Hi, I want a six-axis industrial robot arm in our catalogue for small machine shops and the integrators who serve them. They'll load lathes and mills with it, with some grinding and dispensing. It has to carry 8 kg, with the load's centre up to 100 mm beyond the tool face, and reach 1,550 mm from its turning axis to the wrist centre. Keep it to 180 kg so that a shop crane can place it. I need 180°/s on the three main axes and 300°/s at the wrist, 150° each way at the waist, 200° of travel at the elbow and 120° each way where the hand bends. It should come back to the same spot within 0.1 mm.

It bolts to plinths with four M16 on a 400 mm square, and the foot with its sockets gets 550 by 700 mm. Grippers use ISO 9409-1-40-4-M6. It runs from our existing cabinet on three-phase 220 V. Expect coolant mist and grit, so no cables round the hand. It must hold its load when the power goes. If somebody runs it past its end at full speed, that should cost a cheap piece and not a big one. After a motor or belt change, a fitter should find the zero again without special kit.

We'll build about 300 a year, and the arm without cabinet should cost us around $9,000. We have mills, a long boring table, lathes, grinding, gear cutting, welding, sheet metal and a motor bench. Our suppliers cover sand, die and investment casting, forging, extrusion, plastic and rubber moulding, plus the usual drive and bearing catalogues.

**Design reasoning**

## What 8 kg at full stretch asks

The axes are spaced 230 mm forward to the shoulder, 653 mm up the lower arm, 130 mm up to the forearm's axis and 655 mm to the wrist centre. Stretched, that gives 230 + 653 + √(130² + 655²) = 1,551 mm.

The shoulder sees the worst static load. My mass estimates are 29 kg for the lower arm, 43 kg for the forearm with its motors and 11.5 kg for the wrist.

- Load: 8 × 9.81 × 1.59 m = 125 N m
- Wrist: 11.5 × 9.81 × 1.3 = 147 N m
- Forearm, balanced near the elbow: 43 × 9.81 × 0.65 = 274 N m
- Lower arm: 29 × 9.81 × 0.33 = 94 N m

The total is about 640 N m. At the hand's bend the load alone gives 8 × 9.81 × 0.27 = 21 N m, and the hand adds about 4.

## Where the motors go

| Choice | Alternative | Why it loses |
|---|---|---|
| Three wrist motors behind the elbow, with concentric shafts | Motors at the wrist | 6.1 kg moved about 0.96 m forward adds 57 N m at the shoulder, and cables must cross the wrist |
| Elbow motor on the elbow's axis | Motor at the shoulder with a parallel link | It saves about 29 N m (4.5 kg of stator, rotor and brake at 0.65 m), but a parallelogram folds flat before 180°, and 200° is asked |
| J1 motor on the turret, geared to a hollow reducer | Motor upright under the base's ceiling | It is 201 mm long and the ceiling is 157 mm above the floor; on the axis it would block the cables |

## Torque, axis by axis

The large motors count at 80% efficiency and the wrist trains at 70%.

| Axis | Needed | Motor × ratio | Reducer's rating |
|---|---|---|---|
| J1 | acceleration only | 8 × 122.5 × 0.8 = 784 N m | 980 |
| J2 | 640 N m | 8 × 121 × 0.8 = 774 | 784 |
| J3 | about 150 | 4 × 121 × 0.8 = 387 | 784 |
| J4 | 25, hand bent square | 1.27 × 50 × 0.7 = 44 | 39 |
| J5 | 25 | 1.27 × 80 × 0.7 = 71 | 29 |
| J6 | small, load on its axis | 0.64 × 50 × 0.7 = 22 | 16 |

J2 and J3 share one cycloidal reducer, so J3's is generous. That keeps one seat and one bolt pattern; the input gears differ in length. The reducers' own bearings carry the joints, helped at J5 by a ball bearing in the far cheek, and their moment ratings must be confirmed with the supplier.

The cost aim decides the large motors. We build them from frameless kits, with one flange, shield and cap for all three. Housing, shaft, kit and tie screws come in two lengths.

## Three drives through one forearm

A 32 × 25 mm tube turns J4, a 22 × 14 mm tube inside it drives J5, and an 8 mm rod inside that drives J6. Toothed belts at 1:1 drive the two tubes, and the rod is coupled straight to its motor.

The J5 tube spans 673 mm between its inner bearings. Simply supported, and carrying the rod's weight, it whirls at about 6,300 rpm. At 356°/s it runs at 356 / 6 × 80 = 4,750 rpm.

In the wrist a slim tongue rolls and a fork tilts round it. Mitre gears turn the corners. J6 turns a short shaft that lies on the J5 axis, then takes a belt inside the far cheek, tensioned by a roller on an eccentric. The price of this layout is coupling: J4 disturbs J5 and J6, and J5 disturbs J6. The controller must correct for it.

## Running into the ends

At full speed I estimate 900 J at J1 and 660 J at J2. A drive that pushes on adds to both: at J2 up to 1,960 × 27 / 102 = 520 J, and the 1,180 J together are more than its buffer can take. The controller must cut the torque on contact, or the buffers must grow; the pins of J1 and J3 need the same sum.

- **J1:** a steel dog meets a soft 28 mm pin. The pin's full plastic moment is 345 × 27.96³ / 6 = 1.26 kN m. Over 58 mm that is 22 kN, rising towards 30 kN as the steel hardens. The drive's peak gives only 2,400 / 0.19 = 12.6 kN, so it can't fold the pin, though it comes close to first yield. At 30 kN the mouth of the pin's socket in the aluminium base bears 30,000 / (28 × 55) × (4 + 6 × 58 / 55) = 201 MPa, and in a hole the hardened casting stands about 1.5 × 165 = 248.
- **J2:** the lower arm's lug meets a polyurethane buffer at each end, rated for 700 J in 27 mm.
- **J3:** the lower arm's other lug meets pressed mild steel pins in buffer sleeves. A step on the lug's front stops the forearm 15° sooner on its way down, before the hand can reach the shoulder.
- **Wrist:** only the controller's limits.

## Castings for the links, bar for the round pieces

At 300 a year sand patterns suit the cost aim better than permanent dies for large hollow links. Cores form the cable ways and grease rooms in one piece, in return for draft and fairly even walls.

| Pieces | Material | Process |
|---|---|---|
| Base, turret, lower arm, forearm, tongue, fork, cheek covers, connector housing | aluminium A356 | sand-cast, milled |
| Wrist neck, roll plate, motor flanges, housings, shields, caps | aluminium 6061-T6 | turned, drilled |
| Motor, J4, J5 and cross shafts, bearing sleeves, J4 hub, eccentric, cable tube, clamp rings, carrier ring under the J1 reducer's screws, tool flange | steel C45 | turned; bearing seats and fast seal tracks ground |
| J6 rod, J5 spacer and collar, stop dog | steel C45 | sawn from drawn stock; rod milled and ground, dog milled |
| Gauge tabs | aluminium 6061-T6 | sawn, milled |
| Centre gear, pinion | alloy steel 42CrMo4 | turned, hobbed, hardened |
| Bending pin, stop pins | structural steel S355 | turned, left soft |
| Bottom plate, hub and service covers | aluminium 5052-H32 | laser-cut, 2 mm |
| Gaskets | rubber NBR | die-cut |

Aluminium goes where weight costs drive torque. The base doesn't move, but in cheap iron it would weigh 41 kg instead of 15, which is too much for the 180 kg. Its 8 mm walls are enough: J2's buffers peak at 52 kN, and 52 kN × 0.13 m = 6.8 kN m makes 12 MPa in a skirt with a section modulus of 580 cm³. The port's opening isn't in that sum, but would have to raise the stress fourteenfold to reach yield. The aluminium castings are hardened to T6 and yield at about 165 MPa.

The heads of the sixteen M10 screws under the J1 reducer, at about 50 kN each, would press on the bare aluminium with 470 MPa. A 5 mm steel ring under them, as in the lower arm, brings that down to about 100. Hardened 30 mm washers for the four floor bolts must come in the box; the parts list doesn't have them yet.

Reducers, wrist motors, brakes, encoders, bearings, mitre gears, belts, couplings, seals and connectors are bought.

## Fifteen leads through a 36 mm bore

Six power leads, six encoder leads and three earths rise through a fixed tube on the J1 axis, inside a PTFE liner. The leads for the elbow and wrist motors enter the lower arm on the J2 axis and leave it on the J3 axis, so that they mostly twist. Clamps hold them on both sides of J1, J2 and J3. No cable passes the wrist.

The base has a rectangular power socket and a round signal socket, which can't be swapped. Cells in the same box keep the encoders' turn counts.

## Assembly, and finding zero again

1. Build the large motors on the bench.
2. Fit the J1 reducer and centre gear to the turret, and the turret to the base, with the steel ring under its screws.
3. Add the J2 reducer and the J1 and J2 motors, then the lower arm.
4. Hang the forearm with its reducer, then add the J3 motor.
5. Build the wrist with its shafts on the bench and slide it in from the front. It draws out the same way, once the J6 coupling is loose and the wrist motors and rear pulleys are off.
6. Fit belts and wrist motors. J4's and J5's slide 1 mm each way for tension.
7. Lay the harness, close the covers, grease and set the zeros.

Each joint has 6 mm gauge features on both sides: reamed holes, and at J4 and J6 a hole and a tab with a milled notch. A plain gauge pin finds the zero, whatever was changed between.

## Check against the brief

| Target | Verdict |
|---|---|
| 8 kg, centred 100 mm out | Static torque met on the estimated masses, J5 tightest with 25 of 29 N m; acceleration and the reducers' moment loads to be tested. With all 8 kg on, grinding may press with only 4 / 0.27 = 15 N, so the buyer must tell us the tools' weight and force |
| 1,550 mm reach | Met: 230 + 653 + 668 = 1,551 mm; a lower arm of 650 mm between its axes would miss by 2 mm |
| 180 kg | Missed by about 1.5 kg: parts 178 + harness 2 + grease 1.5 = 181.5 kg, all estimated; an iron base would add another 26 kg. The rest must come out of the turret's thick rim. Where that can be cored without weakening the seats of the stop dog and the J1 motor is still to be worked out, and the model doesn't have it |
| 180°/s and 300°/s | Met: 4,100 rpm / 122.5 × 6 = 200°/s on J1 to J3, 356°/s or more at the wrist, where J5 takes 4,750 of its motor's 5,000 rpm |
| Travel | Met: ±170° waist, 218° elbow, ±135° hand, of which the buffers that J5 still needs must leave ±120° |
| 0.1 mm repeatability | To be tested, as is the path for dispensing; play in the J1 gears alone gives 0.12 / 100 / 36.75 × 1,551 = 0.05 mm |
| Plinth, tool face, 220 V | Plinth met: four 18 mm holes on a 400 mm square. Tool face met: four M6 on 40 mm, a 25 mm recess and a 6 mm pin hole; the outside is 85 mm, not the standard's 50, so grippers must centre in the recess. The motors suit 220 V, but whether the cabinet's amplifiers give J1 and J2 10 A each, and three times that for a second, is still to be checked |
| 550 × 700 mm foot | Met: 490 × 604 mm with sockets |
| Mist and grit | To be tested; the castings' covers have gaskets and the shafts seals, but the harness lies open outside turret and forearm, and needs a coolant-proof jacket there that isn't in the model yet |
| No cables round the hand | Met |
| Hold without power | J2 and J3 met: 12 × 121 = 1,452 N m against 640 and 150; wrist brakes to be tested |
| Overrun costs a cheap piece | J1, J2 and J3 to be tested, once the drives' push is dealt with. Rolled square, the hand reaches 96 mm from its axis and would meet the shoulder's 135 mm ring at acos((135 + 96 − 130) / 653) = 81°, so J3's lower stop acts at 68.6°. That leaves its pin 12° to bend in, and 180 J at 22 kN take 8 mm, or 5° at 102 mm from the axis. Wrist missed: no hard stops; J5 needs a replaceable buffer at each end, within the 15° it has to spare. Their size and place, and whether the reducer stands so short a stop, are still to be worked out, and the model has no such buffers. J4 and J6 carry no cables and can turn on |
| Zero without special kit | Met with a plain 6 mm pin at all six joints. At J4 the reducer's flange lies between the two sides, and two holes would need a bridge with two pins; a notched tab on the wrist neck, the same as J6's, reaches across instead, and stays about 4 mm clear of the folded hand |
| 300 a year, $9,000 | Processes suit the volume; not costed, so quotes for reducers, motor kits and castings must come before release. Shared reducers and motor parts and sand castings serve the price; the aluminium base adds to it |

design.py (build123d, millimetres) builds the pieces and their assembly, and ends with product, the parts list, where each made piece names the folder of its shop programs. Its other words: bodies: what moves as one, the first standing still; joins: how the copies of a body hold; joints: a tree, each at 0 in the pose drawn; stops: copies that meet at the end of a range; couples: gears, screws, belts and cables; cables: drawn only; order: each copy with the way it comes from, and how far; show: about six seconds of the product at work; stands: false if it is held, hung or bolted down; mounted: what a wall, door or bench holds; yearly: how many are made in a year; spec: the ratings, loads, sizes and flows of such a product; drives: what moves each axis; tools: tool points with their payload. Part 1 of 5:

FILE: design.py
"""Six-axis handling robot: 8 kg, 1,550 mm reach, with an in-line wrist driven from behind the elbow."""

import math
from collections import defaultdict, namedtuple
from functools import cache

from build123d import *


# ---------------------------------------------------------------- axes
SHOULDER_OFFSET, SHOULDER_HEIGHT = 230, 460
ARM_LENGTH, ELBOW_OFFSET, FOREARM_LENGTH, HAND_LENGTH = 653, 130, 655, 170
X, Y, Z = Vector(1, 0, 0), Vector(0, 1, 0), Vector(0, 0, 1)
SHOULDER = Vector(-SHOULDER_OFFSET, 0, SHOULDER_HEIGHT)
ELBOW = SHOULDER + Z * ARM_LENGTH
WRIST = ELBOW + Z * ELBOW_OFFSET - X * FOREARM_LENGTH

# ---------------------------------------------------------------- shop sizes
DRAFT, STOCK = 1.5, 3  # of sand castings
# On diameter, against an H7 bore: a k5 bearing seat, an s6 pin; and the play of a g6 spigot or hub seat, of an f7 spigot, of a free one.
GRIP, PRESS, TIGHT, SLIP, LOOSE = 0.006, 0.04, 0.02, 0.04, 0.12
PITCH = {3: 0.5, 4: 0.7, 5: 0.8, 6: 1, 8: 1.25, 10: 1.5, 12: 1.75}
CLEARANCE = {3: 3.4, 4: 4.5, 5: 5.5, 6: 6.6, 8: 9, 10: 11, 12: 13.5}
HEAD = {3: (5.5, 2.5), 4: (7, 3), 5: (8.5, 4), 6: (10, 5), 8: (13, 6), 10: (16, 8), 12: (18, 10)}  # ISO 4762: head, key
BUTTON_HEAD = {5: (9.5, 2.75, 3)}  # ISO 7380: head, its height, key; the brakes' screws have it, to stay clear of the end windings
SLOT_ROOM = 1.5  # how much longer than its dowel a slot is
FLAT = 0.4  # how deep a shaft is ground off for a set screw
SHIM, GASKET, SQUEEZED = 0.5, 1, 0.8  # a gear's shim; a rubber gasket, free and under its cover
BEARINGS = {"MR128": (8, 12, 3.5), "608": (8, 22, 7), "688": (8, 16, 5), "6203": (17, 40, 12), "6205": (25, 52, 15), "6704": (20, 27, 4),
            "6801": (12, 21, 5), "6804": (20, 32, 7), "6806": (30, 42, 7), "6809": (45, 58, 7), "6812": (60, 78, 10), "6900": (10, 22, 6)}
KEYWAYS = {2: (1.2, 1), 3: (1.8, 1.4), 5: (3, 2.3), 6: (3.5, 2.8)}  # DIN 6885, by the key's width: depth in the shaft, and in the hub
CORD, THIN_CORD = 2.5, 1.5  # of the O-rings
TRACK_HRC = 55  # of the skin on which a lip seal runs at motor speed
RING_GROOVES = {CORD: (2, 3.4), THIN_CORD: (1.25, 2.1)}  # depth, width
BOTTOM = (Align.CENTER, Align.CENTER, Align.MIN)

# A machined recess with round corners, sunk from its face; rim: only so wide a band holds metal; fit: H7; lead: its chamfer.
Recess = namedtuple("Recess", "name face w h r depth rim fit lead", defaults=(0, False, 0))
# A pattern of holes; kind: drill, tap or ream; sink: a counterbore (diameter, depth); point: the drill's angle.
Holes = namedtuple("Holes", "name face spots d depth kind sink pitch point", defaults=("drill", None, 0, 140))
# A 45 degree lead-in at the far end of a bore, which ends so deep under the face.
Funnel = namedtuple("Funnel", "name face d depth size")
# A turned outline from z = start: steps (diameter, end) or cones (diameter, diameter, end); grooves and flats, toward +x (diameter, from, to).
Turned = namedtuple("Turned", "start outside inside edge grooves flats", defaults=((), 0.5, (), ()))
Key = namedtuple("Key", "width length")


def facing(at, out, across=None):
    """The plane at a point that looks toward out; its x runs along the piece's x, or along y if it looks along x."""
    return Plane(origin=at, z_dir=out, x_dir=across or (Y if abs(out.X) > 0.9 else X))


def twisted(face, angle):
    """The plane, turned about its own normal."""
    return Plane(face.location * Rot(0, 0, angle))


def flipped(face):
    """The plane, seen from behind."""
    return Plane(face.location * Rot(180, 0, 0))


def radial(face, z, radius, angle=0):
    """The plane that looks outward from a cylinder about a plane's normal; its x runs down the axis."""
    return Plane(face.location * Rot(0, 0, angle) * Pos(radius, 0, z) * Rot(0, 90, 0))


def ring(diameter, count, first=0):
    """Even spots on a bolt circle."""
    return [polar(diameter / 2, first + 360 * k / count) for k in range(count)]


def polar(radius, angle):
    return (radius * math.cos(math.radians(angle)), radius * math.sin(math.radians(angle)))


def corners(w, h):
    return [(u * w / 2, v * h / 2) for u, v in ((1, 1), (-1, 1), (-1, -1), (1, -1))]


def rounded(w, h, r, x=0):
    return [(x + u, v, r) for u, v in corners(w, h)]


def seat(name, face, d, depth, core=0, fit=False, lead=0):
    """A round recess; core is the diameter that is open before it is cut."""
    return Recess(name, face, d, d, d / 2, depth, (d - core) / 2 if core else 0, fit, lead)


def faced(name, face, d, core=0, over=STOCK + 1):
    """A round face, cut down to the given plane."""
    return seat(name, face.offset(over), d, over, core)


def pad(name, face, w, h, r=12, rim=0, over=STOCK + 1):
    """An oblong face, cut down to the given plane."""
    return Recess(name, face.offset(over), w, h, r, over, rim)


def tapped(name, face, spots, size, depth, pitch=0):
    return Holes(name, face, spots, size, depth, "tap", pitch=pitch or PITCH[size])


def clear(name, face, spots, size, depth, sunk=0):
    """Clearance holes for screws, with a counterbore if sunk."""
    return Holes(name, face, spots, CLEARANCE[size], depth, sink=(math.ceil(HEAD[size][0] + 0.5), sunk) if sunk else None)


def reamed(name, face, spots, d, depth):
    return Holes(name, face, spots, d, depth, "ream")


def pin_slot(face, d, depth):
    """It holds a dowel on its two flanks, and leaves it free along the plane's x."""
    return Recess("dowel's slot", face, d + SLOT_ROOM, d + TIGHT, (d + TIGHT) / 2, depth)


def plug_hole(face, depth, sunk=0):
    """A grease port for a DIN 906 M8x1 plug, which may lie sunk, and the passage behind it."""
    return [Holes("grease passage", face.offset(sunk), [(0, 0)], 7, depth + sunk), tapped("grease port", face.offset(sunk), [(0, 0)], 8, 12 + sunk, 1)]


def ring_groove(d, middle, cord=CORD):
    depth, width = RING_GROOVES[cord]
    return (d - 2 * depth, middle - width / 2, middle + width / 2)


def key_floor(key, d, middle, angle=180):
    """The plane on which a key lies in a shaft along z."""
    return radial(Plane.XY, middle, d / 2 - KEYWAYS[key.width][0], angle)


def key_seat(key, floor):
    deep, wide = KEYWAYS[key.width][0], key.width - TIGHT
    return Recess("keyway", floor.offset(deep), key.length, wide, wide / 2, deep)


def half_section(points):
    """The face to revolve about Z, from (diameter, z) corners."""
    points = [p for k, p in enumerate(points) if math.dist(p, points[k - 1]) > 1e-6]
    return Face(Wire.make_polygon([(d / 2, 0, z) for d, z in points]))


def outline(start, steps, chamfer_size, sign=1):
    """The (diameter, z) corners of an outside (sign 1) or a bore (sign -1), with every sharp edge chamfered."""
    points, z = [], start
    for k, (*sizes, end) in enumerate(steps):
        first, last = sizes[0], sizes[-1]
        plain = len(sizes) == 1 and first > 0
        before = steps[k - 1][-2] if k else first - sign * 99
        after = steps[k + 1][0] if k + 1 < len(steps) else last - sign * 99
        edge = min(chamfer_size, (end - z) / 3)
        low, high = (min(edge, sign * (first - other) / 2) if plain else 0 for other in (before, after))
        points += [(first - 2 * sign * low, z), (first, z + max(low, edge))] if low > 0 else [(first, z)]
        points += [(last, end - max(high, edge)), (last - 2 * sign * high, end)] if high > 0 else [(last, end)]
        z = end
    return [p for k, p in enumerate(points) if not k or math.dist(p, points[k - 1]) > 1e-6]


def turn(shape):
    """Adds a turned body to the part being built."""
    bore = outline(shape.start, shape.inside or [(0, shape.outside[-1][-1])], shape.edge, -1)
    revolve(half_section(outline(shape.start, shape.outside, shape.edge) + bore[::-1]), Axis.Z)
    for d, low, high in shape.grooves:
        revolve(half_section([(d, low), (d + 20, low), (d + 20, high), (d, high)]), Axis.Z, mode=Mode.SUBTRACT)
    for d, low, high in shape.flats:
        with Locations((d / 2 - FLAT, 0, low)):
            Box(1, d, high - low, align=(Align.MIN, Align.CENTER, Align.MIN), mode=Mode.SUBTRACT)


def oblong(face, w, h, r):
    """A rectangle with round corners on a plane; a circle or a slot where the corners take all."""
    with BuildSketch() as shape:
        if w == h == 2 * r:
            Circle(r)
        elif h == 2 * r:
            SlotOverall(w, h)
        elif r:
            RectangleRounded(w, h, r)
        else:
            Rectangle(w, h)
    return face * shape.face()


def drilled_depth(holes):
    """How deep the drill's full diameter goes."""
    return holes.depth + {"drill": 0, "tap": 2.5 * holes.pitch, "ream": 1.5}[holes.kind]


def drill_size(holes):
    return round({"drill": holes.d, "tap": holes.d - holes.pitch, "ream": holes.d - 0.2}[holes.kind] * 20) / 20


def machine(cuts):
    """Cuts recesses and holes out of the part being built."""
    for cut in cuts:
        if isinstance(cut, Holes):
            drill, deep = drill_size(cut), drilled_depth(cut)
            mouth = [(cut.sink[0], 0), (cut.sink[0], -cut.sink[1]), (cut.d, -cut.sink[1])] if cut.sink else [(cut.d, 0)]
            point = (0, -deep - drill / 2 / math.tan(math.radians(cut.point / 2)))
            tool = Solid.revolve(half_section([(0, 0), *mouth, (cut.d, -cut.depth), (drill, -cut.depth), (drill, -deep), point]), 360, Axis.Z)
            add([cut.face * Pos(*spot) * tool for spot in cut.spots], mode=Mode.SUBTRACT)
        elif isinstance(cut, Funnel):
            add(spun(cut.face, [(cut.d + 2 * cut.size + 1, -cut.depth - 0.5), (cut.d - 2, cut.size + 1 - cut.depth)]), mode=Mode.SUBTRACT)
        elif cut.lead:
            bore = [(0, 0), (cut.w + 2 * cut.lead, 0), (cut.w, -cut.lead), (cut.w, -cut.depth), (0, -cut.depth)]
            add(cut.face * Solid.revolve(half_section(bore), 360, Axis.Z), mode=Mode.SUBTRACT)
        else:
            add(Solid.extrude(oblong(cut.face, cut.w, cut.h, cut.r), cut.face.z_dir * -cut.depth), mode=Mode.SUBTRACT)


def cuts_of(table):
    return [cut for cuts in table.values() for cut in cuts]


def turned_piece(shape, cuts=None):
    with BuildPart() as piece:
        turn(shape)
        machine(cuts_of(cuts or {}))
    return piece.part


def polygon(face, points):
    """A flat outline on a plane from corners (u, v) or (u, v, radius)."""
    shape = Face(Wire.make_polygon([p[:2] for p in points]))
    for u, v, *radius in points:
        if radius:
            shape = shape.fillet_2d(radius[0], [shape.vertices().sort_by_distance((u, v, 0))[0]])
    return face * shape


def prism(face, points, height, taper=0):
    """An outline drawn out from its plane, narrowing by the taper angle."""
    flat = polygon(face, points)
    flat = flat if flat.normal_at().dot(face.z_dir) > 0 else -flat
    return Solid.extrude_taper(flat, face.z_dir * height, taper) if taper else Solid.extrude(flat, face.z_dir * height)


def spun(face, points):
    """A body of revolution about a plane's normal, from (diameter, z) corners between two points on the axis."""
    return face * Solid.revolve(half_section([(0, points[0][1]), *points, (0, points[-1][1])]), 360, Axis.Z)


def plan(x, y, z):
    """The level plane through a point."""
    return facing((x, y, z), Z)


def side(y):
    """The side view at y: u is x, v is z, and it looks toward -y."""
    return facing((0, y, 0), -Y)


def octagon(width, corner):
    """A square with its corners cut off."""
    a, b = width / 2, width / 2 - corner
    return [(a, b), (b, a), (-b, a), (-a, b), (-a, -b), (-b, -a), (b, -a), (a, -b)]


def mirrored(points):
    """An outline that is symmetric about u = 0, from its right half."""
    return points + [(-u, *rest) for u, *rest in points[::-1] if u]


def flowing(rows, ruled=False):
    """A smooth body along X through rows (x, half width, bottom, top, fullness): 2 is an ellipse, 6 nearly square; ruled: straight from row to row."""
    wires = []
    for x, half, low, high, full in rows:
        swell = lambda t: (abs(math.cos(t)) ** full + abs(math.sin(t)) ** full) ** (-1 / full)
        turns = [k * math.pi / 16 for k in range(32)]
        points = [(x, half * swell(t) * math.sin(t), (low + high) / 2 - (high - low) / 2 * swell(t) * math.cos(t)) for t in turns]
        wires.append(Wire(Edge.make_spline([Vector(p) for p in points], periodic=True, parameters=list(range(33)))))
    return Solid.make_loft(wires, ruled)


def thinner(rows, wall):
    return [(x, half - wall, low + wall, high - wall, full) for x, half, low, high, full in rows]


# ================================================================ sizes that the joints share
MOTOR_FRAME, MOTOR_CORNERS, MOTOR_PCD, MOTOR_SPIGOT, MOTOR_FLANGE = 150, 200, 165, 110, 14
MOTOR_BOLTS = ring(MOTOR_PCD, 4, 45)
RV_FLANGE, RV_SPIGOT, RV_OUTPUT, RV_PCD, RV_OUT_PCD = 190, 160, 136, 174, 100  # cycloidal reducers of J2 and J3
RV_SEAT, RV_THICK, RV_LENGTH = 20, 40, 70  # y of the seat; flange; seat to output face
J1_CARRIER, J1_SPIGOT, J1_FLANGE, J1_PCD, J1_CARRIER_PCD = 170, 210, 250, 232, 130  # hollow reducer
# Sixteen screws in each circle hold three times the drive's peak torque by friction; the outputs have eight larger ones, and a pin that clocks them.
J1_CASE_BOLTS, J1_CARRIER_BOLTS, RV_BOLTS = (ring(pcd, 16, 11.25) for pcd in (J1_PCD, J1_CARRIER_PCD, RV_PCD))
RV_OUT_BOLTS, J1_BORE = ring(RV_OUT_PCD, 8, 22.5), 54
J1_FOOT, J1_SEAT = 172, 228  # its lower face, and the face that carries the turret
GEAR_MODULE, PINION_TEETH, CENTRE_TEETH = 2, 30, 100
J1_MOTOR = Vector(78, -104, 351)  # 130 from the axis: the gears' centre distance
J2_MOTOR, J3_MOTOR = -75, -62  # y of the motors' faces
# J1 to J3 have hard stops just past each end of their ranges. Stretched, loaded and at full speed, the arm brings 900 J to those of J1 and 660 J to those of J2.
J1_STOP_RADIUS, J1_STOP_ANGLE, BENDING_PIN, BENDING_PIN_SUNK, BENDING_PIN_FREE, BENDING_BOSS, PIN_SLEEVE = 190, -7, 28, 55, 65, 76, 34
J1_STOP = plan(*polar(J1_STOP_RADIUS, J1_STOP_ANGLE), 160)
BENDING_PIN_SHAPE, PIN_LOCK = Turned(-BENDING_PIN_SUNK, [(BENDING_PIN - SLIP, BENDING_PIN_FREE)], edge=1), radial(J1_STOP, -BENDING_PIN_SUNK / 2, BENDING_PIN / 2 - SLIP / 2, -90)
# The dog lies in a slot, whose walls take the blow
DOG_LENGTH, DOG_WIDTH, DOG_HEIGHT, DOG_PLATE, DOG_FINGER, DOG_SUNK, DOG_SCREWS, DOG_WALL = 40, 75, 35, 17, 22, 10.5, [(0, 24), (0, -24)], 21
DOG_SEAT = facing((*polar(J1_STOP_RADIUS, J1_STOP_ANGLE + 180), J1_SEAT + 1 + DOG_PLATE), -Z, Vector(polar(1, J1_STOP_ANGLE + 180)))
DOG_CUTS = {"steps": [Recess("step", plan(0, v * (DOG_FINGER / 2 + 17), DOG_HEIGHT), DOG_LENGTH + 20, 34, 9, DOG_HEIGHT - DOG_PLATE) for v in (1, -1)],
            "screws": [clear("dog screws", plan(0, 0, DOG_PLATE), DOG_SCREWS, 10, DOG_PLATE + 1, DOG_SUNK)]}
# At J2 the two flanks of the lower arm's lug meet polyurethane buffers squarely, which give 27 mm and take 700 J at 52 kN
J2_BUFFER, J2_BUFFER_LENGTH, J2_BUFFER_STUD, J2_BUFFER_Y, LUG_FLANKS, J2_FORWARD_STOP = 50, 60, 20, 60, (-66, 6), 122.5
J2_STOPS = [Plane(Pos(SHOULDER) * Rot(0, -J2_FORWARD_STOP, 0) * facing((LUG_FLANKS[0] - J2_BUFFER_LENGTH, J2_BUFFER_Y, 102), X).location),
            facing(SHOULDER + Vector(130, J2_BUFFER_Y, -J2_BUFFER_LENGTH - 2), Z)]
# At J3, where the forearm brings 180 J, a lug meets a pressed mild steel pin in a buffer sleeve. The pin bends at about 22 kN, half of what its boss bears
STOP_PIN, STOP_PIN_LENGTH, STOP_PIN_SUNK, STOP_BOSS, BUFFER, BUFFER_LENGTH, BUFFER_GRIP = 20, 60, 35, 46, 28, 24, 0.6
STOP_PIN_SHAPE = Turned(0, [(STOP_PIN + PRESS, STOP_PIN_LENGTH)], edge=1)
J3_STOPS = [facing((u, 76, v), Y) for u, v in (polar(125, angle) for angle in (166, 83))]  # from the J3 axis
# Each axis is at its zero when a gauge pin passes two reamed holes, one on each side of the joint; at J4 and J6 the notch of a tab stands for one of them.
GAUGE, J1_GAUGE_RADIUS, J1_GAUGE_ANGLE, J2_GAUGE, J3_GAUGE, J5_GAUGE = 6, 174, 12, Vector(-54, 0, 130), Vector(-12, 0, -140), 45


def make_stop_pin():
    return turned_piece(STOP_PIN_SHAPE)


def make_bending_pin():
    return turned_piece(BENDING_PIN_SHAPE)


def dog_blank():
    return prism(Plane.XY, corners(DOG_LENGTH, DOG_WIDTH), DOG_HEIGHT)


def make_stop_dog():
    with BuildPart() as dog:
        add(dog_blank())
        machine(cuts_of(DOG_CUTS))
    return dog.part


def make_j2_buffer():
    return turned_piece(Turned(-J2_BUFFER_STUD, [(10, 0), (J2_BUFFER, J2_BUFFER_LENGTH - 8), (J2_BUFFER, J2_BUFFER - 8, J2_BUFFER_LENGTH)], edge=0.8))


def stop_seats(faces):
    return [cut for face in faces for cut in (faced("stop face", face, STOP_BOSS + 4), reamed("stop pin", face, [(0, 0)], STOP_PIN, STOP_PIN_SUNK))]


def stop_boss(face):
    return spun(face, [(STOP_BOSS + 2, -STOP_PIN_SUNK - 11), (STOP_BOSS, STOCK)])


def motor_seat(face, room, through=0, across=MOTOR_CORNERS + 6):
    """through: the seat is bored from the reducer's side, in line with the reducer's seat, through so thick a wall, and faced round, so far across."""
    screws = tapped("motor screws", face, MOTOR_BOLTS, 8, 19)
    if not through:
        return [pad("motor face", face, MOTOR_FRAME + 4, MOTOR_FRAME + 4, 0), seat("motor spigot seat", face, MOTOR_SPIGOT, 9, room - 6, True, 1), screws]
    return [faced("motor face", face, across, room - 6), seat("mouth of the motor seat", face, MOTOR_SPIGOT, 1, MOTOR_SPIGOT - 8, lead=1), screws,
            seat("motor spigot seat", flipped(face.offset(-through)), MOTOR_SPIGOT, through + 1, room - 6, True)]


def reducer_seat(face, room):
    return [faced("reducer face", face, RV_FLANGE + 8, RV_SPIGOT - 16), seat("reducer spigot seat", face, RV_SPIGOT, 17, room - 6, True, 1),
            tapped("reducer screws", face, RV_BOLTS, 8, 22)]


# ================================================================ base
BASE_SIDE, BASE_CORNER, BASE_PLATE, FOOT_HEIGHT, FOOT_FROM = 490, 95, 25, 4, 134
FLOOR_PATTERN = 400  # four M16 floor bolts
SKIRT_FOOT, SKIRT_TOP, SKIRT_HEIGHT, SKIRT_STEP, STEP_BEVEL, BASE_WALL = (422, 117), (312, 150), 167, 4, 12, 7
COLLAR, COLLAR_TOP, BASE_CEILING = 292, 178, 157
PORT_BOX, PORT_FACE, BOX_DEPTH, BOX_WALL = 238, 284, 48, 5  # x at which the port widens, and ends
PORT = [(126, BASE_PLATE), (98, 120, 28)]
BOX = [(144, BASE_PLATE, 8), (110, 136, 30)]
BOX_MOUTH = mirrored([(BOX[0][0] - 8, BOX[0][1] + BOX_WALL + 1, 5), (BOX[1][0] - 5, BOX[1][1] - BOX_WALL - 1, 24)])
BOX_BOLTS = [(112, 48), (92, 108), (-92, 108), (-112, 48)]
FLOOR_PLATE, FLOOR_PLATE_CORNER, FLOOR_PLATE_SEAT = 426, 119, 11
FLOOR_PLATE_SCREWS = [*corners(412, 120), *corners(120, 412)]
TUBE_PCD, BASE_CLAMP = 72, facing((-40, -95, 85), -Z, Y)  # the cable tube's screws; the harness clamp's screw
BASE_EARTH = facing((88, 0, BASE_CEILING), -Z, -Y)  # outside the carrier ring
PORT_MOUTH = mirrored([(92, 38, 10), (76, 106, 14)])
# A pad under the stop's boss spreads the blow into ceiling, skirt and port, so that the pin bends before the casting cracks
STOP_PAD, STOP_PAD_BEVEL, STOP_PAD_FACE = (144, 114), (12, 15), twisted(J1_STOP.offset(-BENDING_PIN_SUNK - 8), 90)  # length, width; in, up
GAUGE_POST, WEEP, WEEP_HOLES = plan(*polar(J1_GAUGE_RADIUS, J1_GAUGE_ANGLE), 198), 8, corners(200, 200)
# Old grease leaves J1 through the reducer's carrier and the collar
DRAIN, DRAIN_ANGLE, DRAIN_HEIGHT, DRAIN_RING = 6, 45, 165.5, 10
DRAIN_SPOT, DRAIN_PLUG = polar(J1_CARRIER_PCD / 2, DRAIN_ANGLE), radial(Plane.XY, DRAIN_HEIGHT, COLLAR / 2, DRAIN_ANGLE)

BASE_CUTS = {
    "feet": [pad("foot", facing((u, v, 0), -Z), 130, 130, over=STOCK + 0.5) for u, v in corners(2 * FOOT_FROM + 112, 2 * FOOT_FROM + 112)],
    "plate": [Recess("bottom plate seat", facing((0, 0, 0), -Z), FLOOR_PLATE + 2, FLOOR_PLATE + 2, FLOOR_PLATE_CORNER + 1, FLOOR_PLATE_SEAT, 22)],
    "plate screws": [tapped("bottom plate screws", facing((0, 0, FLOOR_PLATE_SEAT), -Z), FLOOR_PLATE_SCREWS, 5, 10)],
    "ceiling": [faced("face under the screws", facing((0, 0, BASE_CEILING), -Z), 166, 40)],
    "clamp": [faced("clamp seat", BASE_CLAMP, 30), tapped("clamp screw", BASE_CLAMP, [(0, 0)], 5, 10)],
    "earth": [faced("lug seat", BASE_EARTH, 34), tapped("earth stud", BASE_EARTH, [(0, 0)], 5, 10.5)],
    "tube screws": [tapped("cable tube screws", facing((0, 0, BASE_CEILING), -Z), ring(TUBE_PCD, 4, 45), 5, 10)],
    "carrier": [seat("reducer seat", facing((0, 0, COLLAR_TOP), Z), J1_CARRIER, COLLAR_TOP - J1_FOOT, 40, True, 1),
                seat("cable tube passage", facing((0, 0, J1_FOOT), Z), J1_BORE + 2, 17, 40)],
    "carrier screws": [clear("reducer screws", facing((0, 0, J1_FOOT), Z), J1_CARRIER_BOLTS, 10, 18)],
    "drain": [seat("O-ring seat", plan(*DRAIN_SPOT, J1_FOOT), DRAIN_RING, 1.2), Holes("drain", plan(*DRAIN_SPOT, J1_FOOT), [(0, 0)], DRAIN, J1_FOOT - DRAIN_HEIGHT)],
    "drain port": [cut._replace(point=118) for cut in plug_hole(DRAIN_PLUG, (COLLAR - J1_CARRIER_PCD) / 2, 17)],
    "stop": [faced("stop face", J1_STOP, BENDING_PIN + 16), seat("socket of the stop pin", J1_STOP, BENDING_PIN, BENDING_PIN_SUNK, fit=True, lead=1)],
    "stop screw": [tapped("stop pin's set screw", PIN_LOCK.offset(26), [(0, 0)], 8, 29)],
    "gauge": [faced("gauge face", GAUGE_POST, 44), reamed("gauge hole", GAUGE_POST, [(0, 0)], GAUGE, 12)],
    "floor": [Holes("floor bolts", facing((0, 0, 0), -Z), corners(FLOOR_PATTERN, FLOOR_PATTERN), 18, BASE_PLATE + 1),
              Holes("floor dowels", facing((0, 0, 0), -Z), [(165, 216), (-165, -216)], 12, BASE_PLATE + 1, "ream")],
    "levelling": [tapped("levelling screws", facing((0, 0, BASE_PLATE), Z), corners(200, 462), 8, 25)],
    "port": [pad("connector port", facing((PORT_FACE, 0, 80), X), 310, 130, over=6)],
    "port screws": [tapped("housing screws", facing((PORT_FACE, 0, 0), X), BOX_BOLTS, 6, 14)],
}


def skirt(grow, low=BASE_PLATE, high=SKIRT_HEIGHT):
    """The flared wall: a rounded square at the foot that becomes round at the top."""
    ends = []
    for z in (low, high):
        part = (z - BASE_PLATE) / (SKIRT_HEIGHT - BASE_PLATE)
        width, r = (a + (b - a) * part for a, b in zip(SKIRT_FOOT, SKIRT_TOP))
        ends.append(oblong(Plane.XY.offset(z), width + 2 * grow, width + 2 * grow, r + grow).outer_wire())
    return Solid.make_loft(ends, ruled=True)


def slanted_step():
    """Below a plane that falls toward the back the skirt is thicker, and a broad bevel leads up from there."""
    slope = Plane(origin=(215, 0, -6), z_dir=(0.42, 0, 1))
    levels = ((SKIRT_STEP, Plane.XY.offset(-40)), (SKIRT_STEP, slope), (-1, slope.offset(STEP_BEVEL)))
    wires = [(skirt(grow, -90, SKIRT_HEIGHT + 4) & (level * Face.make_rect(900, 900))).face().outer_wire() for grow, level in levels]
    return Solid.make_loft(wires, ruled=True) & prism(Plane.XY.offset(BASE_PLATE), corners(BASE_SIDE, BASE_SIDE), SKIRT_HEIGHT)


def round_top(body, radius):
    return body.fillet(radius, body.faces().sort_by(Axis.Z)[-1].edges())


@cache
def base_skin():
    with BuildPart() as base:
        with BuildSketch(Plane.XY.offset(BASE_PLATE)):
            RectangleRounded(BASE_SIDE, BASE_SIDE, BASE_CORNER)
        extrude(amount=-BASE_PLATE - STOCK, taper=DRAFT)
        for angle in (0, 90):  # the plate stands on its four corners
            add(prism(side(0).rotated((0, 0, angle)).offset(-300),
                      mirrored([(FOOT_FROM + 3, -STOCK - 1), (FOOT_FROM - 2, FOOT_HEIGHT)]), 600), mode=Mode.SUBTRACT)
        add([round_top(skirt(0), 5), slanted_step(), round_top(spun(Plane.XY, [(COLLAR + 4, SKIRT_HEIGHT - 1), (COLLAR, COLLAR_TOP)]), 6)])
        badge = [[(-222, u * 70, BASE_PLATE), (-190, u * 76, BASE_PLATE)] for u in (1, -1)], [[(-180, u * 37, 131), (-160, u * 43, 134)] for u in (1, -1)]
        panel = Solid.make_loft([Wire.make_polygon(a + b[::-1]) for a, b in badge], ruled=True)
        add(panel.fillet(7, [e for e in panel.edges() if e.center().Z > BASE_PLATE + 1 and e.center().X < -168]))  # raised panel on the front
        roof = PORT[1][1] - 4
        add(spun(J1_STOP, [(BENDING_BOSS + 3, roof - J1_STOP.origin.Z), (BENDING_BOSS, STOCK)]))
        add(prism(plan(*polar(J1_GAUGE_RADIUS, J1_GAUGE_ANGLE), roof), rounded(28, 24, 8), GAUGE_POST.origin.Z + STOCK - roof, DRAFT))
        add(prism(facing((140, 0, 0), X), mirrored(PORT), PORT_FACE - 146))
        flange = prism(facing((PORT_BOX - 1, 0, 0), X), mirrored([BOX[0][:2], BOX[1]]), PORT_FACE - PORT_BOX + 8)
        add(flange & prism(side(200), [(PORT_BOX, BASE_PLATE), (PORT_FACE + 4, BASE_PLATE), (PORT_FACE + 1.5, 140), (PORT_BOX + 2.5, 140)], 400))
    return base.part


def stop_pad():
    (length, width), (inward, rise) = STOP_PAD, STOP_PAD_BEVEL
    with BuildPart() as block:
        for z, less in ((0, 2 * inward), (rise, 0)):
            with BuildSketch(STOP_PAD_FACE.offset(z)):
                SlotOverall(length - less, width - less)
        loft(ruled=True)
        extrude(block.faces().sort_by(Axis.Z)[-1], amount=BENDING_PIN_SUNK, taper=-DRAFT)
    return block.part


@cache
def base_room():
    with BuildPart() as room:
        add(skirt(-BASE_WALL - 1, BASE_PLATE + 4, BASE_CEILING + 2))
        with BuildSketch(Plane.XY.offset(BASE_PLATE + 4)):
            RectangleRounded(394, 394, 103)
        extrude(amount=-BASE_PLATE - 4 - STOCK, taper=-DRAFT)
        add(spun(Plane.XY, [(152, BASE_CEILING - STOCK), (160, BASE_CEILING + 3)]), mode=Mode.SUBTRACT)
        add(spun(BASE_CLAMP, [(26, -78), (20, STOCK)]), mode=Mode.SUBTRACT)
        add(spun(BASE_EARTH, [(30, -4), (26, STOCK)]), mode=Mode.SUBTRACT)
        add(prism(Plane.XY.offset(BASE_CEILING - 5).rotated((0, 0, DRAIN_ANGLE)), [(86, -9), (180, -9), (180, 9), (86, 9)], 10, -8), mode=Mode.SUBTRACT)  # rib under the drain
        add(spun(Plane.XY, [(45, BASE_CEILING - 10), (44, COLLAR_TOP)]))
        add(prism(facing((120, 0, 0), X), mirrored([(113, 33, 6), (91, 112, 20)]), PORT_FACE - 140))
        add(prism(facing((PORT_BOX + 9, 0, 0), X), mirrored([(133, 33, 6), (104, 128, 22)]), PORT_FACE - PORT_BOX - 29))
        add(prism(facing((PORT_FACE - 21, 0, 0), X), PORT_MOUTH, 26))
        add(stop_pad(), mode=Mode.SUBTRACT)
    return room.part


def make_base():
    with BuildPart() as base:
        add(base_skin())
        add(base_room(), mode=Mode.SUBTRACT)
        machine(cuts_of(BASE_CUTS))
    return base.part


CARRIER_RING = Turned(0, [(152, 5)], [(104, 5)])  # spreads the load of the J1 reducer's screws on the aluminium
CARRIER_RING_CUTS = {"screws": [clear("reducer screws", plan(0, 0, 5), J1_CARRIER_BOLTS, 10, 6)]}


def make_carrier_ring():
    return turned_piece(CARRIER_RING, CARRIER_RING_CUTS)


# The connector housing: z runs out of the base's port, x across it, y up from the floor.
# Power comes through a rectangular connector of size 24 B and the encoders' signals through a round one, so that they can't be swapped
SOCKET_HEIGHT, POWER_SPOT, POWER_HOLE, POWER_SCREWS = 60, -31, (112, 35, 4.5), corners(130, 32)
SIGNAL_SPOT, SIGNAL_HOLE, SIGNAL_SCREWS = 72, 36, corners(35, 35)
BOARD_SIZE, BOARD_HOLES, BOARD_HEIGHT, SPACER = (120, 44), (110, 34), 106, 6
BOX_BACK, BOX_INSIDE = facing((0, 0, BOX_DEPTH), Z), BOX_DEPTH - 8
BOX_CUTS = {
    "rim": [pad("joint face", facing((0, 80, 0), -Z), 310, 130)],
    "board": [seat("board seat", facing((u, BOARD_HEIGHT + v, BOX_INSIDE - 4), -Z), 8, 2) for u, v in corners(*BOARD_HOLES)],
    "board screws": [tapped("board spacers", facing((0, BOARD_HEIGHT, BOX_INSIDE - 2), -Z), corners(*BOARD_HOLES), 3, 7)],
    "back": [pad("socket face", plan(0, SOCKET_HEIGHT, BOX_DEPTH - 2), 210, 54, 6, over=3),
             Recess("power socket's hole", plan(POWER_SPOT, SOCKET_HEIGHT, BOX_DEPTH), *POWER_HOLE, 10), seat("signal socket's hole", plan(SIGNAL_SPOT, SOCKET_HEIGHT, BOX_DEPTH), SIGNAL_HOLE, 10)],
    "socket screws": [tapped("power socket's screws", plan(POWER_SPOT, SOCKET_HEIGHT, BOX_DEPTH - 2), POWER_SCREWS, 4, 9),
                      tapped("signal socket's screws", plan(SIGNAL_SPOT, SOCKET_HEIGHT, BOX_DEPTH - 2), SIGNAL_SCREWS, 3, 9)],
    "screws": [clear("housing screws", BOX_BACK, BOX_BOLTS, 6, BOX_DEPTH + 1, 8)],
}


def box_skin():
    with BuildPart() as box:
        add(prism(Plane.XY.offset(-STOCK), mirrored(BOX), BOX_DEPTH + STOCK, DRAFT))
        fillet(box.faces().sort_by(Axis.Z)[-1].edges(), 4)
    return box.part


def box_room():
    with BuildPart() as room:
        add(prism(Plane.XY.offset(-STOCK), BOX_MOUTH, BOX_INSIDE + STOCK, 2))
        for u, v in BOX_BOLTS:
            add(spun(plan(u, v, 0), [(14, -STOCK), (17, BOX_INSIDE + 1)]), mode=Mode.SUBTRACT)
        for u, v in corners(*BOARD_HOLES):
            add(spun(plan(u, BOARD_HEIGHT + v, 0), [(6, BOX_INSIDE - 3.5), (7.4, BOX_INSIDE + 1)]), mode=Mode.SUBTRACT)
    return room.part


def make_connector_housing():
    with BuildPart() as box:
        add(box_skin())
        add(box_room(), mode=Mode.SUBTRACT)
        machine(cuts_of(BOX_CUTS))
    return box.part


# A gasket: its outline, its window, and its screws' size and spots
Gasket = namedtuple("Gasket", "outline window screw spots")
HOUSING_GASKET = Gasket(mirrored(BOX), PORT_MOUTH, 6, BOX_BOLTS)


def make_gasket(size):
    """Outline and window are lists of corners, or diameters."""
    with BuildPart() as gasket:
        with BuildSketch():
            for edge, mode in ((size.outline, Mode.ADD), (size.window, Mode.SUBTRACT)):
                if isinstance(edge, list):
                    add(polygon(Plane.XY, edge), mode=mode)
                else:
                    Circle(edge / 2, mode=mode)
            with Locations(*size.spots):
                Circle(CLEARANCE[size.screw] / 2, mode=Mode.SUBTRACT)
        extrude(amount=GASKET, dir=Z)
    return gasket.part


def make_bottom_plate():
    with BuildPart() as plate:
        with BuildSketch():
            RectangleRounded(FLOOR_PLATE, FLOOR_PLATE, FLOOR_PLATE_CORNER)
            with Locations(*FLOOR_PLATE_SCREWS):
                Circle(CLEARANCE[5] / 2, mode=Mode.SUBTRACT)
            with Locations(*WEEP_HOLES):
                Circle(WEEP / 2, mode=Mode.SUBTRACT)
        extrude(amount=COVER_SHEET)
    return plate.part


# ================================================================ turret
DISC, DECK_TOP, GEAR_ROOM, GEAR_CEILING = 332, 322, 214, 294
RING, WALL_FACE = 270, -60
WALL = [(-230, 460), (-346, 392), (-324, 322, 70), (-268, 266, 20), (-170, 236), (0, 262), (0, 478, 8), (-80, 544, 60), (-174, 580)]
WALL_NOTCHES = [[(-124, 590), (-118, 516, 40), (-62, 462, 30), (20, 462), (20, 590)],
                [(-385, 430), (-316, 372, 16), (-262, 322, 12), (-254, 240), (-385, 240)]]
WALL_BEVEL = [(-31, 2), (-43, -4), (-62, -24), (-62, 2)]  # carries the ring's bevel on along the top of the wall: y, height
EYE, EYE_BOSS = Vector(-258, 8, 612), 14
EYE_SEAT = facing(EYE + Z * EYE_BOSS, Z)
TURRET_CLIP = twisted(plan(-70, 114, 304), 238)  # the harness clip's screw
WALL_FLARE = [(-104, WALL_FACE + 2), (-104, WALL_FACE + 0.5), (-0.5, -83, 6), (-0.5, WALL_FACE + 8), (-30, WALL_FACE + 8)]  # toward the J1 motor
MOUTH_CLAMP = facing((-24, -19.5, 350), Y, -X)  # the screw of the clamp that holds all leads over the cable tube
LEAD_HOLE, LEAD_BORE, LEAD_WALL = facing((-44, -68, 392), -Y), 40, 36  # passes the plugs of the J2 motor's leads
WALL_PAD = facing((-86, -76, 455), -Y)
CHIN = [(-226, 311), (-268, 284), (-240, 244, 20), (-205, 232), (-120, 232), (-120, 286), (-204, 292, 30)]  # ties the seat of the forward buffer to wall and disc
EYE_BLOCK = [(545, EYE.X - 51), (EYE.Z + STOCK, EYE.X - 51, 8), (EYE.Z + STOCK, EYE.X + 11), (EYE.Z - 6, EYE.X + 32, 6), (575, EYE.X + 36)]  # z, x
LEAD_MOUTH = flipped(LEAD_HOLE.offset(-LEAD_WALL))
J1_PLUGS = [plan(60, 60, 303), plan(84, 10, 303)]  # grease inlet and vent
J2_PLUGS = [facing(SHOULDER + Vector(u, WALL_FACE, v), -Y) for u, v in ((20, -98), (20, 98))]  # grease inlet, and the vent for the first filling
TURRET_EARTH = facing((40, 100, 312), Z, -Y)
TUBE_SEAL = facing((0, 0, GEAR_CEILING + 23), -Z)
RIM_LUGS = [(J1_GAUGE_ANGLE, 14, 229, 262), (256, 14, 229, 262), (297, 16, 229, 266), (200, 14, 229, 246)]  # angle, half width, from, to

TURRET_CUTS = {
    "under": [faced("reducer face", facing((0, 0, J1_SEAT), -Z), J1_FLANGE + 8, J1_SPIGOT - 16),
              seat("reducer spigot seat", facing((0, 0, J1_SEAT), -Z), J1_SPIGOT, 18, J1_SPIGOT - 16, True, 1),
              seat("gear bearing seat", facing((0, 0, GEAR_CEILING), -Z), 78, 12, 40, True, 0.5),
              seat("bearing relief", facing((0, 0, GEAR_CEILING + 12), -Z), 72, 3, 40),
              seat("seal seat", TUBE_SEAL.offset(8), 62, 8, 40, True, 0.5), seat("cable tube passage", TUBE_SEAL, 52, 6, 40)],
    "case screws": [tapped("reducer screws", facing((0, 0, J1_SEAT), -Z), J1_CASE_BOLTS, 8, 20)],
    "J1 motor": motor_seat(facing(J1_MOTOR, Z), 72),
    "eye": [faced("eye seat", EYE_SEAT, 32), tapped("lifting eye", EYE_SEAT, [(0, 0)], 10, 20)],
    "J1 grease": [cut for face in J1_PLUGS for cut in (faced("plug seat", face, 16, over=6), *plug_hole(face, 14))],
    "clip": [faced("clip seat", TURRET_CLIP, 30), tapped("clip screw", TURRET_CLIP, [(0, 0)], 5, 10)],
    "earth": [faced("lug seat", TURRET_EARTH, 30), tapped("earth stud", TURRET_EARTH, [(0, 0)], 5, 10.5)],
    "J2 motor": motor_seat(facing(SHOULDER + Y * J2_MOTOR, -Y), 100, 27, MOTOR_CORNERS + 14),
    "J2 reducer": reducer_seat(facing(SHOULDER + Y * RV_SEAT, Y), 140),
    "J2 grease": [cut for face in J2_PLUGS for cut in plug_hole(face, 26)],
    "leads": [faced("face round the lead hole", LEAD_HOLE, LEAD_BORE + 10, over=12), seat("lead hole", LEAD_HOLE, LEAD_BORE, LEAD_WALL + 1, lead=2),
              faced("face behind the lead hole", LEAD_MOUTH, LEAD_BORE + 10, over=20), Funnel("mouth of the lead hole", LEAD_HOLE, LEAD_BORE, LEAD_WALL, 2)],
    "mouth clamp": [tapped("clamp screw", MOUTH_CLAMP, [(0, 0)], 5, 10)],
    "dog": [Recess("slot of the stop dog", Plane(DOG_SEAT.location * Pos(6, 0, DOG_PLATE + 1)), DOG_LENGTH + 32, DOG_WIDTH + LOOSE, 9, DOG_PLATE + 1),
            tapped("dog screws", DOG_SEAT, DOG_SCREWS, 10, 26)],
    "buffers": [tapped("buffer's stud", face, [(0, 0)], 10, J2_BUFFER_STUD + 3) for face in J2_STOPS],
    "lugs": [tapped("lug threads", radial(Plane.XY, 247, DISC / 2 + 17, angle), [(-9, 0), (9, 0)], 5, 10) for angle, *rest in RIM_LUGS[1:3]],
    "gauges": [reamed("J1 gauge hole", facing((0, 0, J1_SEAT), -Z), [polar(J1_GAUGE_RADIUS, -J1_GAUGE_ANGLE)], GAUGE, 40),
               reamed("J2 gauge hole", facing(SHOULDER + J2_GAUGE + Y * (EYE.Y + 24), Y), [(0, 0)], GAUGE, 46)],
    "pad": [tapped("pad threads", WALL_PAD, [(0, 7), (0, -7)], 5, 10)],
}


@cache
def turret_skin():
    shoulder = facing(SHOULDER, Y)
    with BuildPart() as turret:
        disc = spun(Plane.XY, [(J1_FLANGE + 2, J1_SEAT - STOCK), (J1_FLANGE + 10, J1_SEAT + 1), (DISC, J1_SEAT + 2), (DISC, 267), (DISC - 30, 275), (238, 302), (108, 307), (96, DECK_TOP)])
        add(disc.fillet(10, [e for e in disc.edges().filter_by(GeomType.CIRCLE) if e.radius > DISC / 2 - 1]))
        add(spun(shoulder, [(RING - 44, WALL_FACE), (RING - 8, WALL_FACE + 17), (RING, WALL_FACE + 27), (RING, -14), (RING - 12, -4), (RING - 56, 12), (RV_FLANGE + 2, RV_SEAT + STOCK)]))
        web = prism(side(-4), WALL, -4 - WALL_FACE)
        web = web.fillet(7, web.faces().sort_by(Axis.Y)[0].edges())
        web -= prism(plan(0, 0, 280), [(10, -30), (-52, -30, 20), (-100, 10), (10, 10)], 320)  # room for the harness
        web += prism(Plane.XY.offset(300), WALL_FLARE, 170)
        web -= [prism(side(WALL_FACE + 14), notch, 50) for notch in WALL_NOTCHES]
        (x0, z0, _), (x1, z1) = WALL[-2:]
        web -= prism(facing((x1, 0, z1), Vector(x0 - x1, 0, z0 - z1), Y).offset(-20), WALL_BEVEL, 130)
        add(web)
        add(prism(facing(SHOULDER + Y * (WALL_FACE + 1), -Y), octagon(170, 16), WALL_FACE + 1 - J2_MOTOR + STOCK, 12))
        post = plan(J1_MOTOR.X, J1_MOTOR.Y, 0)
        add(spun(post, [(84, 238), (102, 250), (104, 262), (124, 272), (126, 322)]))
        add(prism(twisted(post, 240).offset(268), [(40, -9), (72, -9, 3), (72, 9, 3), (40, 9)], 54))  # rib under the motor's corner
        add(prism(Plane.XY.offset(262), [(-8, -31), (-8, -132, 14), (70, -142), (110, -70), (60, -31)], 60))
        add(prism(post.offset(319), octagon(152, 10), J1_MOTOR.Z + STOCK - 319))
        add(prism(plan(0, -47, 316), corners(20, 24), 32))  # ties the wall to the motor's post
        notch = prism(side(40), [(SHOULDER.X + J2_GAUGE.X + u, EYE.Z + v) for u, v in ((-6, 4), (0, -5), (6, 4))], 60)
        add(prism(facing((0, EYE.Y - 20, 0), Y, Z), EYE_BLOCK, 44) - notch)
        add(spun(EYE_SEAT, [(28, -EYE_BOSS), (25, STOCK)]))
        add(prism(side(EYE.Y - 19), [(EYE.X - 48, 560), (EYE.X - 48, 579), (EYE.X + 22, 595), (EYE.X + 22, 560)], 7))  # ledge at the foot of the block
        add(prism(WALL_PAD.offset(-30), rounded(52, 38, 8), 30, 5))
        add(spun(MOUTH_CLAMP, [(24, -14), (20, 0)]))
        forward, rear = J2_STOPS
        add(spun(rear, [(J2_BUFFER + 10, -125), (J2_BUFFER + 4, 0)]))
        add([spun(forward, [(J2_BUFFER - 26, -62), (J2_BUFFER + 6, -40), (J2_BUFFER + 4, 0)]), prism(side(J2_BUFFER_Y), CHIN, J2_BUFFER_Y + 8)])
        add(prism(DOG_SEAT.offset(DOG_PLATE), rounded(DOG_LENGTH + 34, DOG_WIDTH + 2 * DOG_WALL, 8, -15), -36))
        add([spun(TURRET_CLIP, [(26, -28), (22, STOCK)]), spun(TURRET_EARTH, [(24, -17), (20, STOCK)])])
        blend = prism(facing((-170, 0, 0), X), [(WALL_FACE + 2, 240), (WALL_FACE + 2, 345), (WALL_FACE - 0.2, 345), (WALL_FACE - 0.2, 301, 40), (-104, 301), (-104, 240)], 165)
        add(blend & spun(Plane.XY, [(DISC - 10, 250), (DISC - 12, 268), (150, 350)]))  # the wall flows into the disc
        for angle, half, low, high in RIM_LUGS:  # lugs on the rim, the first for zeroing J1
            add(prism(Plane.XY.offset(low).rotated((0, 0, angle)), [(150, -half - 3), (DISC / 2 + 17, -half, 4), (DISC / 2 + 17, half, 4), (150, half + 3)], high - low))
    return turret.part


@cache
def turret_rooms():
    """The grease rooms of J1 and J2."""
    with BuildPart() as gears:
        add(spun(Plane.XY, [(J1_SPIGOT - 3, J1_SEAT - STOCK), (J1_SPIGOT - 3, 250), (GEAR_ROOM, 256), (GEAR_ROOM, GEAR_CEILING - 4), (GEAR_ROOM - 8, GEAR_CEILING), (46, GEAR_CEILING), (44, DECK_TOP + 1)]))
        add(spun(plan(J1_MOTOR.X, J1_MOTOR.Y, 0), [(64, 259), (72, 263), (74, J1_MOTOR.Z + STOCK)]))
    with BuildPart() as shoulder:
        add(spun(facing(SHOULDER, Y), [(100, J2_MOTOR - STOCK), (100, -50), (206, -46), (222, -38), (222, -22), (206, -14), (146, -10), (146, RV_SEAT + STOCK)]))
    return gears.part, shoulder.part


def make_turret():
    with BuildPart() as turret:
        add(turret_skin())
        add(turret_rooms(), mode=Mode.SUBTRACT)
        machine(cuts_of(TURRET_CUTS))
    return turret.part


# ================================================================ lower arm, from the J2 axis
ARM_HUBS, ARM_WALL, ARM_EDGE = (106, 88), 10, 11
ARM_CORE_EDGES = (15, 5)  # on the panels' side and at the back; the two full corners lead the melt from the hubs to the waist
ARM_WIDTH = [(106, 110, 400), (77, 270, 400), (62, 450, 500), (88, 610, 200)]  # half width, height, blend
ARM_INNER = [(106, -130), (106, 50, 150), (164, 235, 200), (168, 350, 150), (122, 560, 300), (122, 760)]  # y, height, blend
ARM_OUTER = [(186, 760), (186, 590, 300), (212, 480, 150), (256, 410, 16), (256, 250, 300), (216, 90, 16), (176, 30, 60), (176, -130)]
ARM_PANEL = [(110, 72, 125), (170, 57, 144), (230, 44, 160), (290, 37, 166), (350, 36, 165), (410, 37, 155), (470, 42, 142), (520, 51, 131), (580, 60, 122)]  # height, half width, y
PANELS_CORED = (175, 465)  # between these heights the panels are hollow, and the wall keeps its thickness

ARM_FACE = RV_SEAT + RV_LENGTH
HUB_POCKET, HUB_FLOOR, HUB_COVER, HUB_COVER_PCD, COVER_SHEET = 122, ARM_FACE + 18, 146, 135, 2
HUB_BACKS = [facing((0, 174, 0), Y), facing((0, 184, ARM_LENGTH), Y)]
ARM_WINDOW, ARM_COVER, ARM_COVER_SCREWS = facing((0, 254, 335), Y, Z), (124, 84, 12), corners(108, 68)
HARNESS_PORT, HUB_GAP = 40, 3  # the gap lies between a hub and its reducer's case
# A hub is centred by its seat alone, and clocked by one dowel in a slot that points at the axis
HUB_PIN, HUB_PIN_SPOT, HUB_PIN_LENGTH, HUB_PIN_SUNK = 8, [(RV_OUT_PCD / 2, 0)], 24, 10
# Grease that has passed the reducer gathers in a chamber of the hub, inside an O-ring, and leaves by a plug between two bolts
HUB_CHAMBER, HUB_CHAMBER_DEPTH, HUB_RING = 56, 12, 70
HUB_SEATS = [facing((0, ARM_FACE, z), -Y) for z in (0, ARM_LENGTH)]
HUB_PLUGS = [radial(face, -8, r - 3, 45) for face, r in zip(HUB_SEATS, ARM_HUBS)]
ARM_EARTH = facing((10, 186.5, ARM_WINDOW.origin.Z), Y)  # on a pad behind the window, between two harness clamps
ARM_CLIPS = [ARM_EARTH.shift_origin(ARM_EARTH.origin + Z * z) for z in (-28, 28)]
ARM_LUG_FACES, HUB_FACE = (37, 80), ARM_FACE - 11 + HUB_GAP  # y
LUG_TOP, LUG_SLOPE = 140, 12  # of the lower lug, from its front flank
HUB_GASKET = Gasket(HUB_COVER, HUB_POCKET, 5, ring(HUB_COVER_PCD, 4, 45))
SERVICE_GASKET = Gasket(rounded(*ARM_COVER), rounded(96, 56, 16), 5, ARM_COVER_SCREWS)

ARM_CUTS = {
    "outputs": [cut for face in (facing((0, HUB_FACE, z), -Y) for z in (0, ARM_LENGTH))
                for cut in (faced("hub face", face, RV_SPIGOT + 6, RV_OUTPUT - 16), seat("reducer output seat", face, RV_OUTPUT, ARM_FACE - HUB_FACE, 50, True, 1))],
    "O-rings": [seat("O-ring seat", face, HUB_RING, RING_GROOVES[CORD][0], 50) for face in HUB_SEATS],
    "grease": [cut for face, r in zip(HUB_PLUGS, ARM_HUBS) for cut in plug_hole(face, r - HUB_CHAMBER / 2, 2)],
    "harness": [pad("clamp seat", twisted(ARM_EARTH, 90), 80, 24, 9), tapped("clamp screws and earth stud", ARM_EARTH, [(0, v) for v in (-28, 0, 28)], 5, 10.5)],
    "gauges": [reamed("gauge hole", facing(at + Y * y, -Y), [(0, 0)], GAUGE, 12) for at, y in zip((J2_GAUGE, J3_GAUGE + Z * ARM_LENGTH), ARM_LUG_FACES)],
    "bolt faces": [faced("face under the bolts", facing((0, HUB_FLOOR, z), Y), HUB_POCKET - 2) for z in (0, ARM_LENGTH)],
    "bolts": [clear("reducer bolts", face, RV_OUT_BOLTS, 12, 20) for face in HUB_SEATS],
    "cover seats": [*[seat("hub cover seat", face.offset(STOCK + 1), HUB_COVER + 2, STOCK + 1, HUB_POCKET - 10) for face in HUB_BACKS], pad("cover seat", ARM_WINDOW, ARM_COVER[0] + 2, ARM_COVER[1] + 2, ARM_COVER[2] + 1)],
    "cover screws": [*[tapped("hub cover screws", face, ring(HUB_COVER_PCD, 4, 45), 5, 10) for face in HUB_BACKS], tapped("cover screws", ARM_WINDOW, ARM_COVER_SCREWS, 5, 10)],
    "pins": [pin_slot(face.shift_origin(face.origin + HUB_PIN_SPOT[0]), HUB_PIN, HUB_PIN_LENGTH - HUB_PIN_SUNK + 1) for face in HUB_SEATS],
}


def arm_body(wall, inner_edge, outer_edge):
    """The bowed beam, smaller all round by wall, with round edges on the inner and the outer side of its bow."""
    low, high = (r - wall for r in ARM_HUBS)
    right = [(half - wall, *rest) for half, *rest in ARM_WIDTH]
    left = [(-half, *rest) for half, *rest in right[::-1]]
    front = polygon(side(300), [*right, (high, ARM_LENGTH + high, high - 0.5), (-high, ARM_LENGTH + high, high - 0.5), *left, (-low, -low, low - 0.5), (low, -low, low - 0.5)])
    bow = [(y + wall, *rest) for y, *rest in ARM_INNER] + [(y - wall, *rest) for y, *rest in ARM_OUTER]
    with BuildPart() as beam:
        extrude(front, 300, dir=-Y)
        add(prism(facing((-150, 0, 0), X), bow, 300), mode=Mode.INTERSECT)
        sides = [f for f in beam.faces() if abs(f.normal_at().Y) < 1e-4]
        rims = Wire.combine([e for e in beam.edges() if sum(any(e.is_same(other) for other in f.edges()) for f in sides) == 1]).sort_by(Axis.Y)
        for rim, radius in zip(rims, (inner_edge, outer_edge)):
            fillet([e for e in beam.edges() if rim.distance_to(e @ 0.5) < 0.01], radius)
    return beam.part


def arm_panels(wall):
    """The two raised panels, parted by a slanted groove, smaller by wall on their faces and bevels."""
    inset = wall * math.tan(math.radians(22.5))
    panel = Solid.make_loft([Wire.make_polygon([(u, v + wall, z) for u, v in mirrored([(half + 4 - inset, y + 5), (half - 10 - inset, y - 9)])]) for z, half, y in ARM_PANEL])
    groove = [(y + wall, v) for v, y in mirrored([(34 + inset, 100), (34 + inset, 150), (4 + inset, 180)])]
    return panel - prism(facing((-120, 0, 186), Vector(1, 0, 1), Y), groove, 340)


@cache
def arm_skin():
    with BuildPart() as arm:
        add(arm_body(0, ARM_EDGE, ARM_EDGE))
        add(arm_panels(0))
        for z, r in zip((0, ARM_LENGTH), ARM_HUBS):
            add(spun(facing((0, 0, z), Y), [(2 * r - 14, ARM_FACE - 10), (2 * r - 6, ARM_FACE - 6), (2 * r - 4, 136)]))
        lower, upper = ARM_LUG_FACES
        front, back = LUG_FLANKS
        lug = prism(plan(0, 0, 60), [(front, 140), (front, lower, 5), (back, lower, 5), (back, 98), (back + 34, 140)], 140)
        lug &= prism(facing((front, 0, LUG_TOP), X.rotate(Axis.Y, -LUG_SLOPE), Y).offset(-60), [(30, -140), (150, -140), (150, 22), (122, 0), (30, 0)], 200)  # its top slopes, and is bevelled into the arm
        add(lug - spun(facing((0, 0, 0), Y), [(200, 30), (200, ARM_FACE - 2)]))  # lugs for the stops and the gauge
        add(prism(plan(0, 0, ARM_LENGTH - 164), mirrored([(20, upper), (32, 105), (32, 146)]), 90))
        add(prism(plan(0, 0, ARM_LENGTH - 132), [(0, upper), (-49, upper), (-61, 105), (-61, 146), (0, 146)], 52))  # this step stops the forearm before the hand meets the shoulder
    return arm.part


@cache
def arm_room():
    with BuildPart() as room:
        add(arm_body(ARM_WALL, *ARM_CORE_EDGES))
        add(arm_panels(ARM_WALL) & prism(Plane.XY.offset(PANELS_CORED[0]), corners(200, 400), PANELS_CORED[1] - PANELS_CORED[0]))
        for z, back in zip((0, ARM_LENGTH), HUB_BACKS):
            hub = facing((0, 0, z), Y)
            add(spun(hub, [(HUB_COVER + 22, back.origin.Y - 14), (HUB_COVER + 26, 240)]), mode=Mode.SUBTRACT)
            add(spun(hub, [(RV_OUTPUT - 8, ARM_FACE - 11), (RV_OUTPUT - 8, ARM_FACE - STOCK), (HUB_CHAMBER, ARM_FACE - STOCK), (HUB_CHAMBER, ARM_FACE + HUB_CHAMBER_DEPTH)]))
            add(spun(hub, [(HUB_POCKET, HUB_FLOOR + STOCK), (HUB_POCKET, back.origin.Y + STOCK), (HUB_COVER + 2, back.origin.Y + STOCK), (HUB_COVER + 8, 230)]))
        add(prism(ARM_WINDOW.offset(-16), rounded(*ARM_COVER), 20), mode=Mode.SUBTRACT)
        add(prism(ARM_EARTH.offset(-26), rounded(18, 74, 6), 26 + STOCK), mode=Mode.SUBTRACT)
        add(Solid.extrude(oblong(ARM_WINDOW.offset(-20), 92, 52, 16), Y * 24))
    return room.part


def make_lower_arm():
    with BuildPart() as arm:
        add(arm_skin())
        add(arm_room(), mode=Mode.SUBTRACT)
        machine(cuts_of(ARM_CUTS))
    return arm.part


CLAMP_RING = Turned(0, [(HUB_POCKET - 3, 5)], [(62, 5)])  # spreads the bolts' load on the aluminium
CLAMP_RING_CUTS = {"bolts": [clear("reducer bolts", plan(0, 0, 5), RV_OUT_BOLTS, 12, 6)]}


def make_clamp_ring():
    return turned_piece(CLAMP_RING, CLAMP_RING_CUTS)


def make_hub_cover():
    with BuildPart() as cover:
        with BuildSketch():
            Circle(HUB_COVER / 2)
            Circle(HARNESS_PORT / 2, mode=Mode.SUBTRACT)
            with Locations(*ring(HUB_COVER_PCD, 4, 45)):
                Circle(CLEARANCE[5] / 2, mode=Mode.SUBTRACT)
        extrude(amount=COVER_SHEET)
    return cover.part


def make_service_cover():
    with BuildPart() as cover:
        with BuildSketch():
            RectangleRounded(*ARM_COVER)
            with Locations(*ARM_COVER_SCREWS):
                Circle(CLEARANCE[5] / 2, mode=Mode.SUBTRACT)
        extrude(amount=COVER_SHEET)
    return cover.part


# ================================================================ forearm, from the J3 axis
NOSE, BOLT_RING, RING_PCD, NECK_SPIGOT = 208 - FOREARM_LENGTH, 160, 143, 96
RING_BOLTS = [polar(RING_PCD / 2, a + 90 * k) for k in range(4) for a in (18, 45, 72)]
FOREARM = [(NOSE + 6, 64, 66, 194, 2), (-370, 61, 69, 191, 2), (-290, 59, 71, 189, 2), (-210, 61, 70, 191, 2.2), (-130, 64, 67, 196, 2.6),
           (-50, 70, 63, 205, 3.3), (30, 75, 60, 217, 4), (120, 76, 60, 222, 4.5), (205, 74, 62, 221, 4.5), (299, 70, 66, 214, 4.5)]
HOOD = [(10, 65, 90, 201, 4), (100, 69, 90, 209, 4.5), (200, 68, 90, 218, 4.5), (298, 64, 90, 219, 4.5)]
CREASE = facing((10, 0, 226), X.rotate(Axis.Y, 16), Y)  # it falls toward the back
CREASE_BEVEL = mirrored([(67, 0), (80, -30), (80, 120)])
REAR_CORNER = [(257, 58), (300, 93), (300, 58)]
ELBOW_HUB, FOREARM_WALL = 224, 8
# The core follows the crown, the crease and the hood, so that the roof freezes evenly
TUNNEL = [*thinner(FOREARM[:6], FOREARM_WALL), (35, 65, 68, 208, 4), (80, 64, 68, 199, 5), (120, 63, 68, 202, 4.5), (205, 60, 70, 209, 4.5), (299, 57, 74, 210, 4.5)]
WEB = [(-262, 104), (-160, 56, 200), (-92, -60), (100, -28), (257, -28, 12), (257, 130), (-262, 130)]
SIDE_BOX, SIDE_BOX_END = [(70, 103), (247, 95), (247, -20), (100, -24)], -176
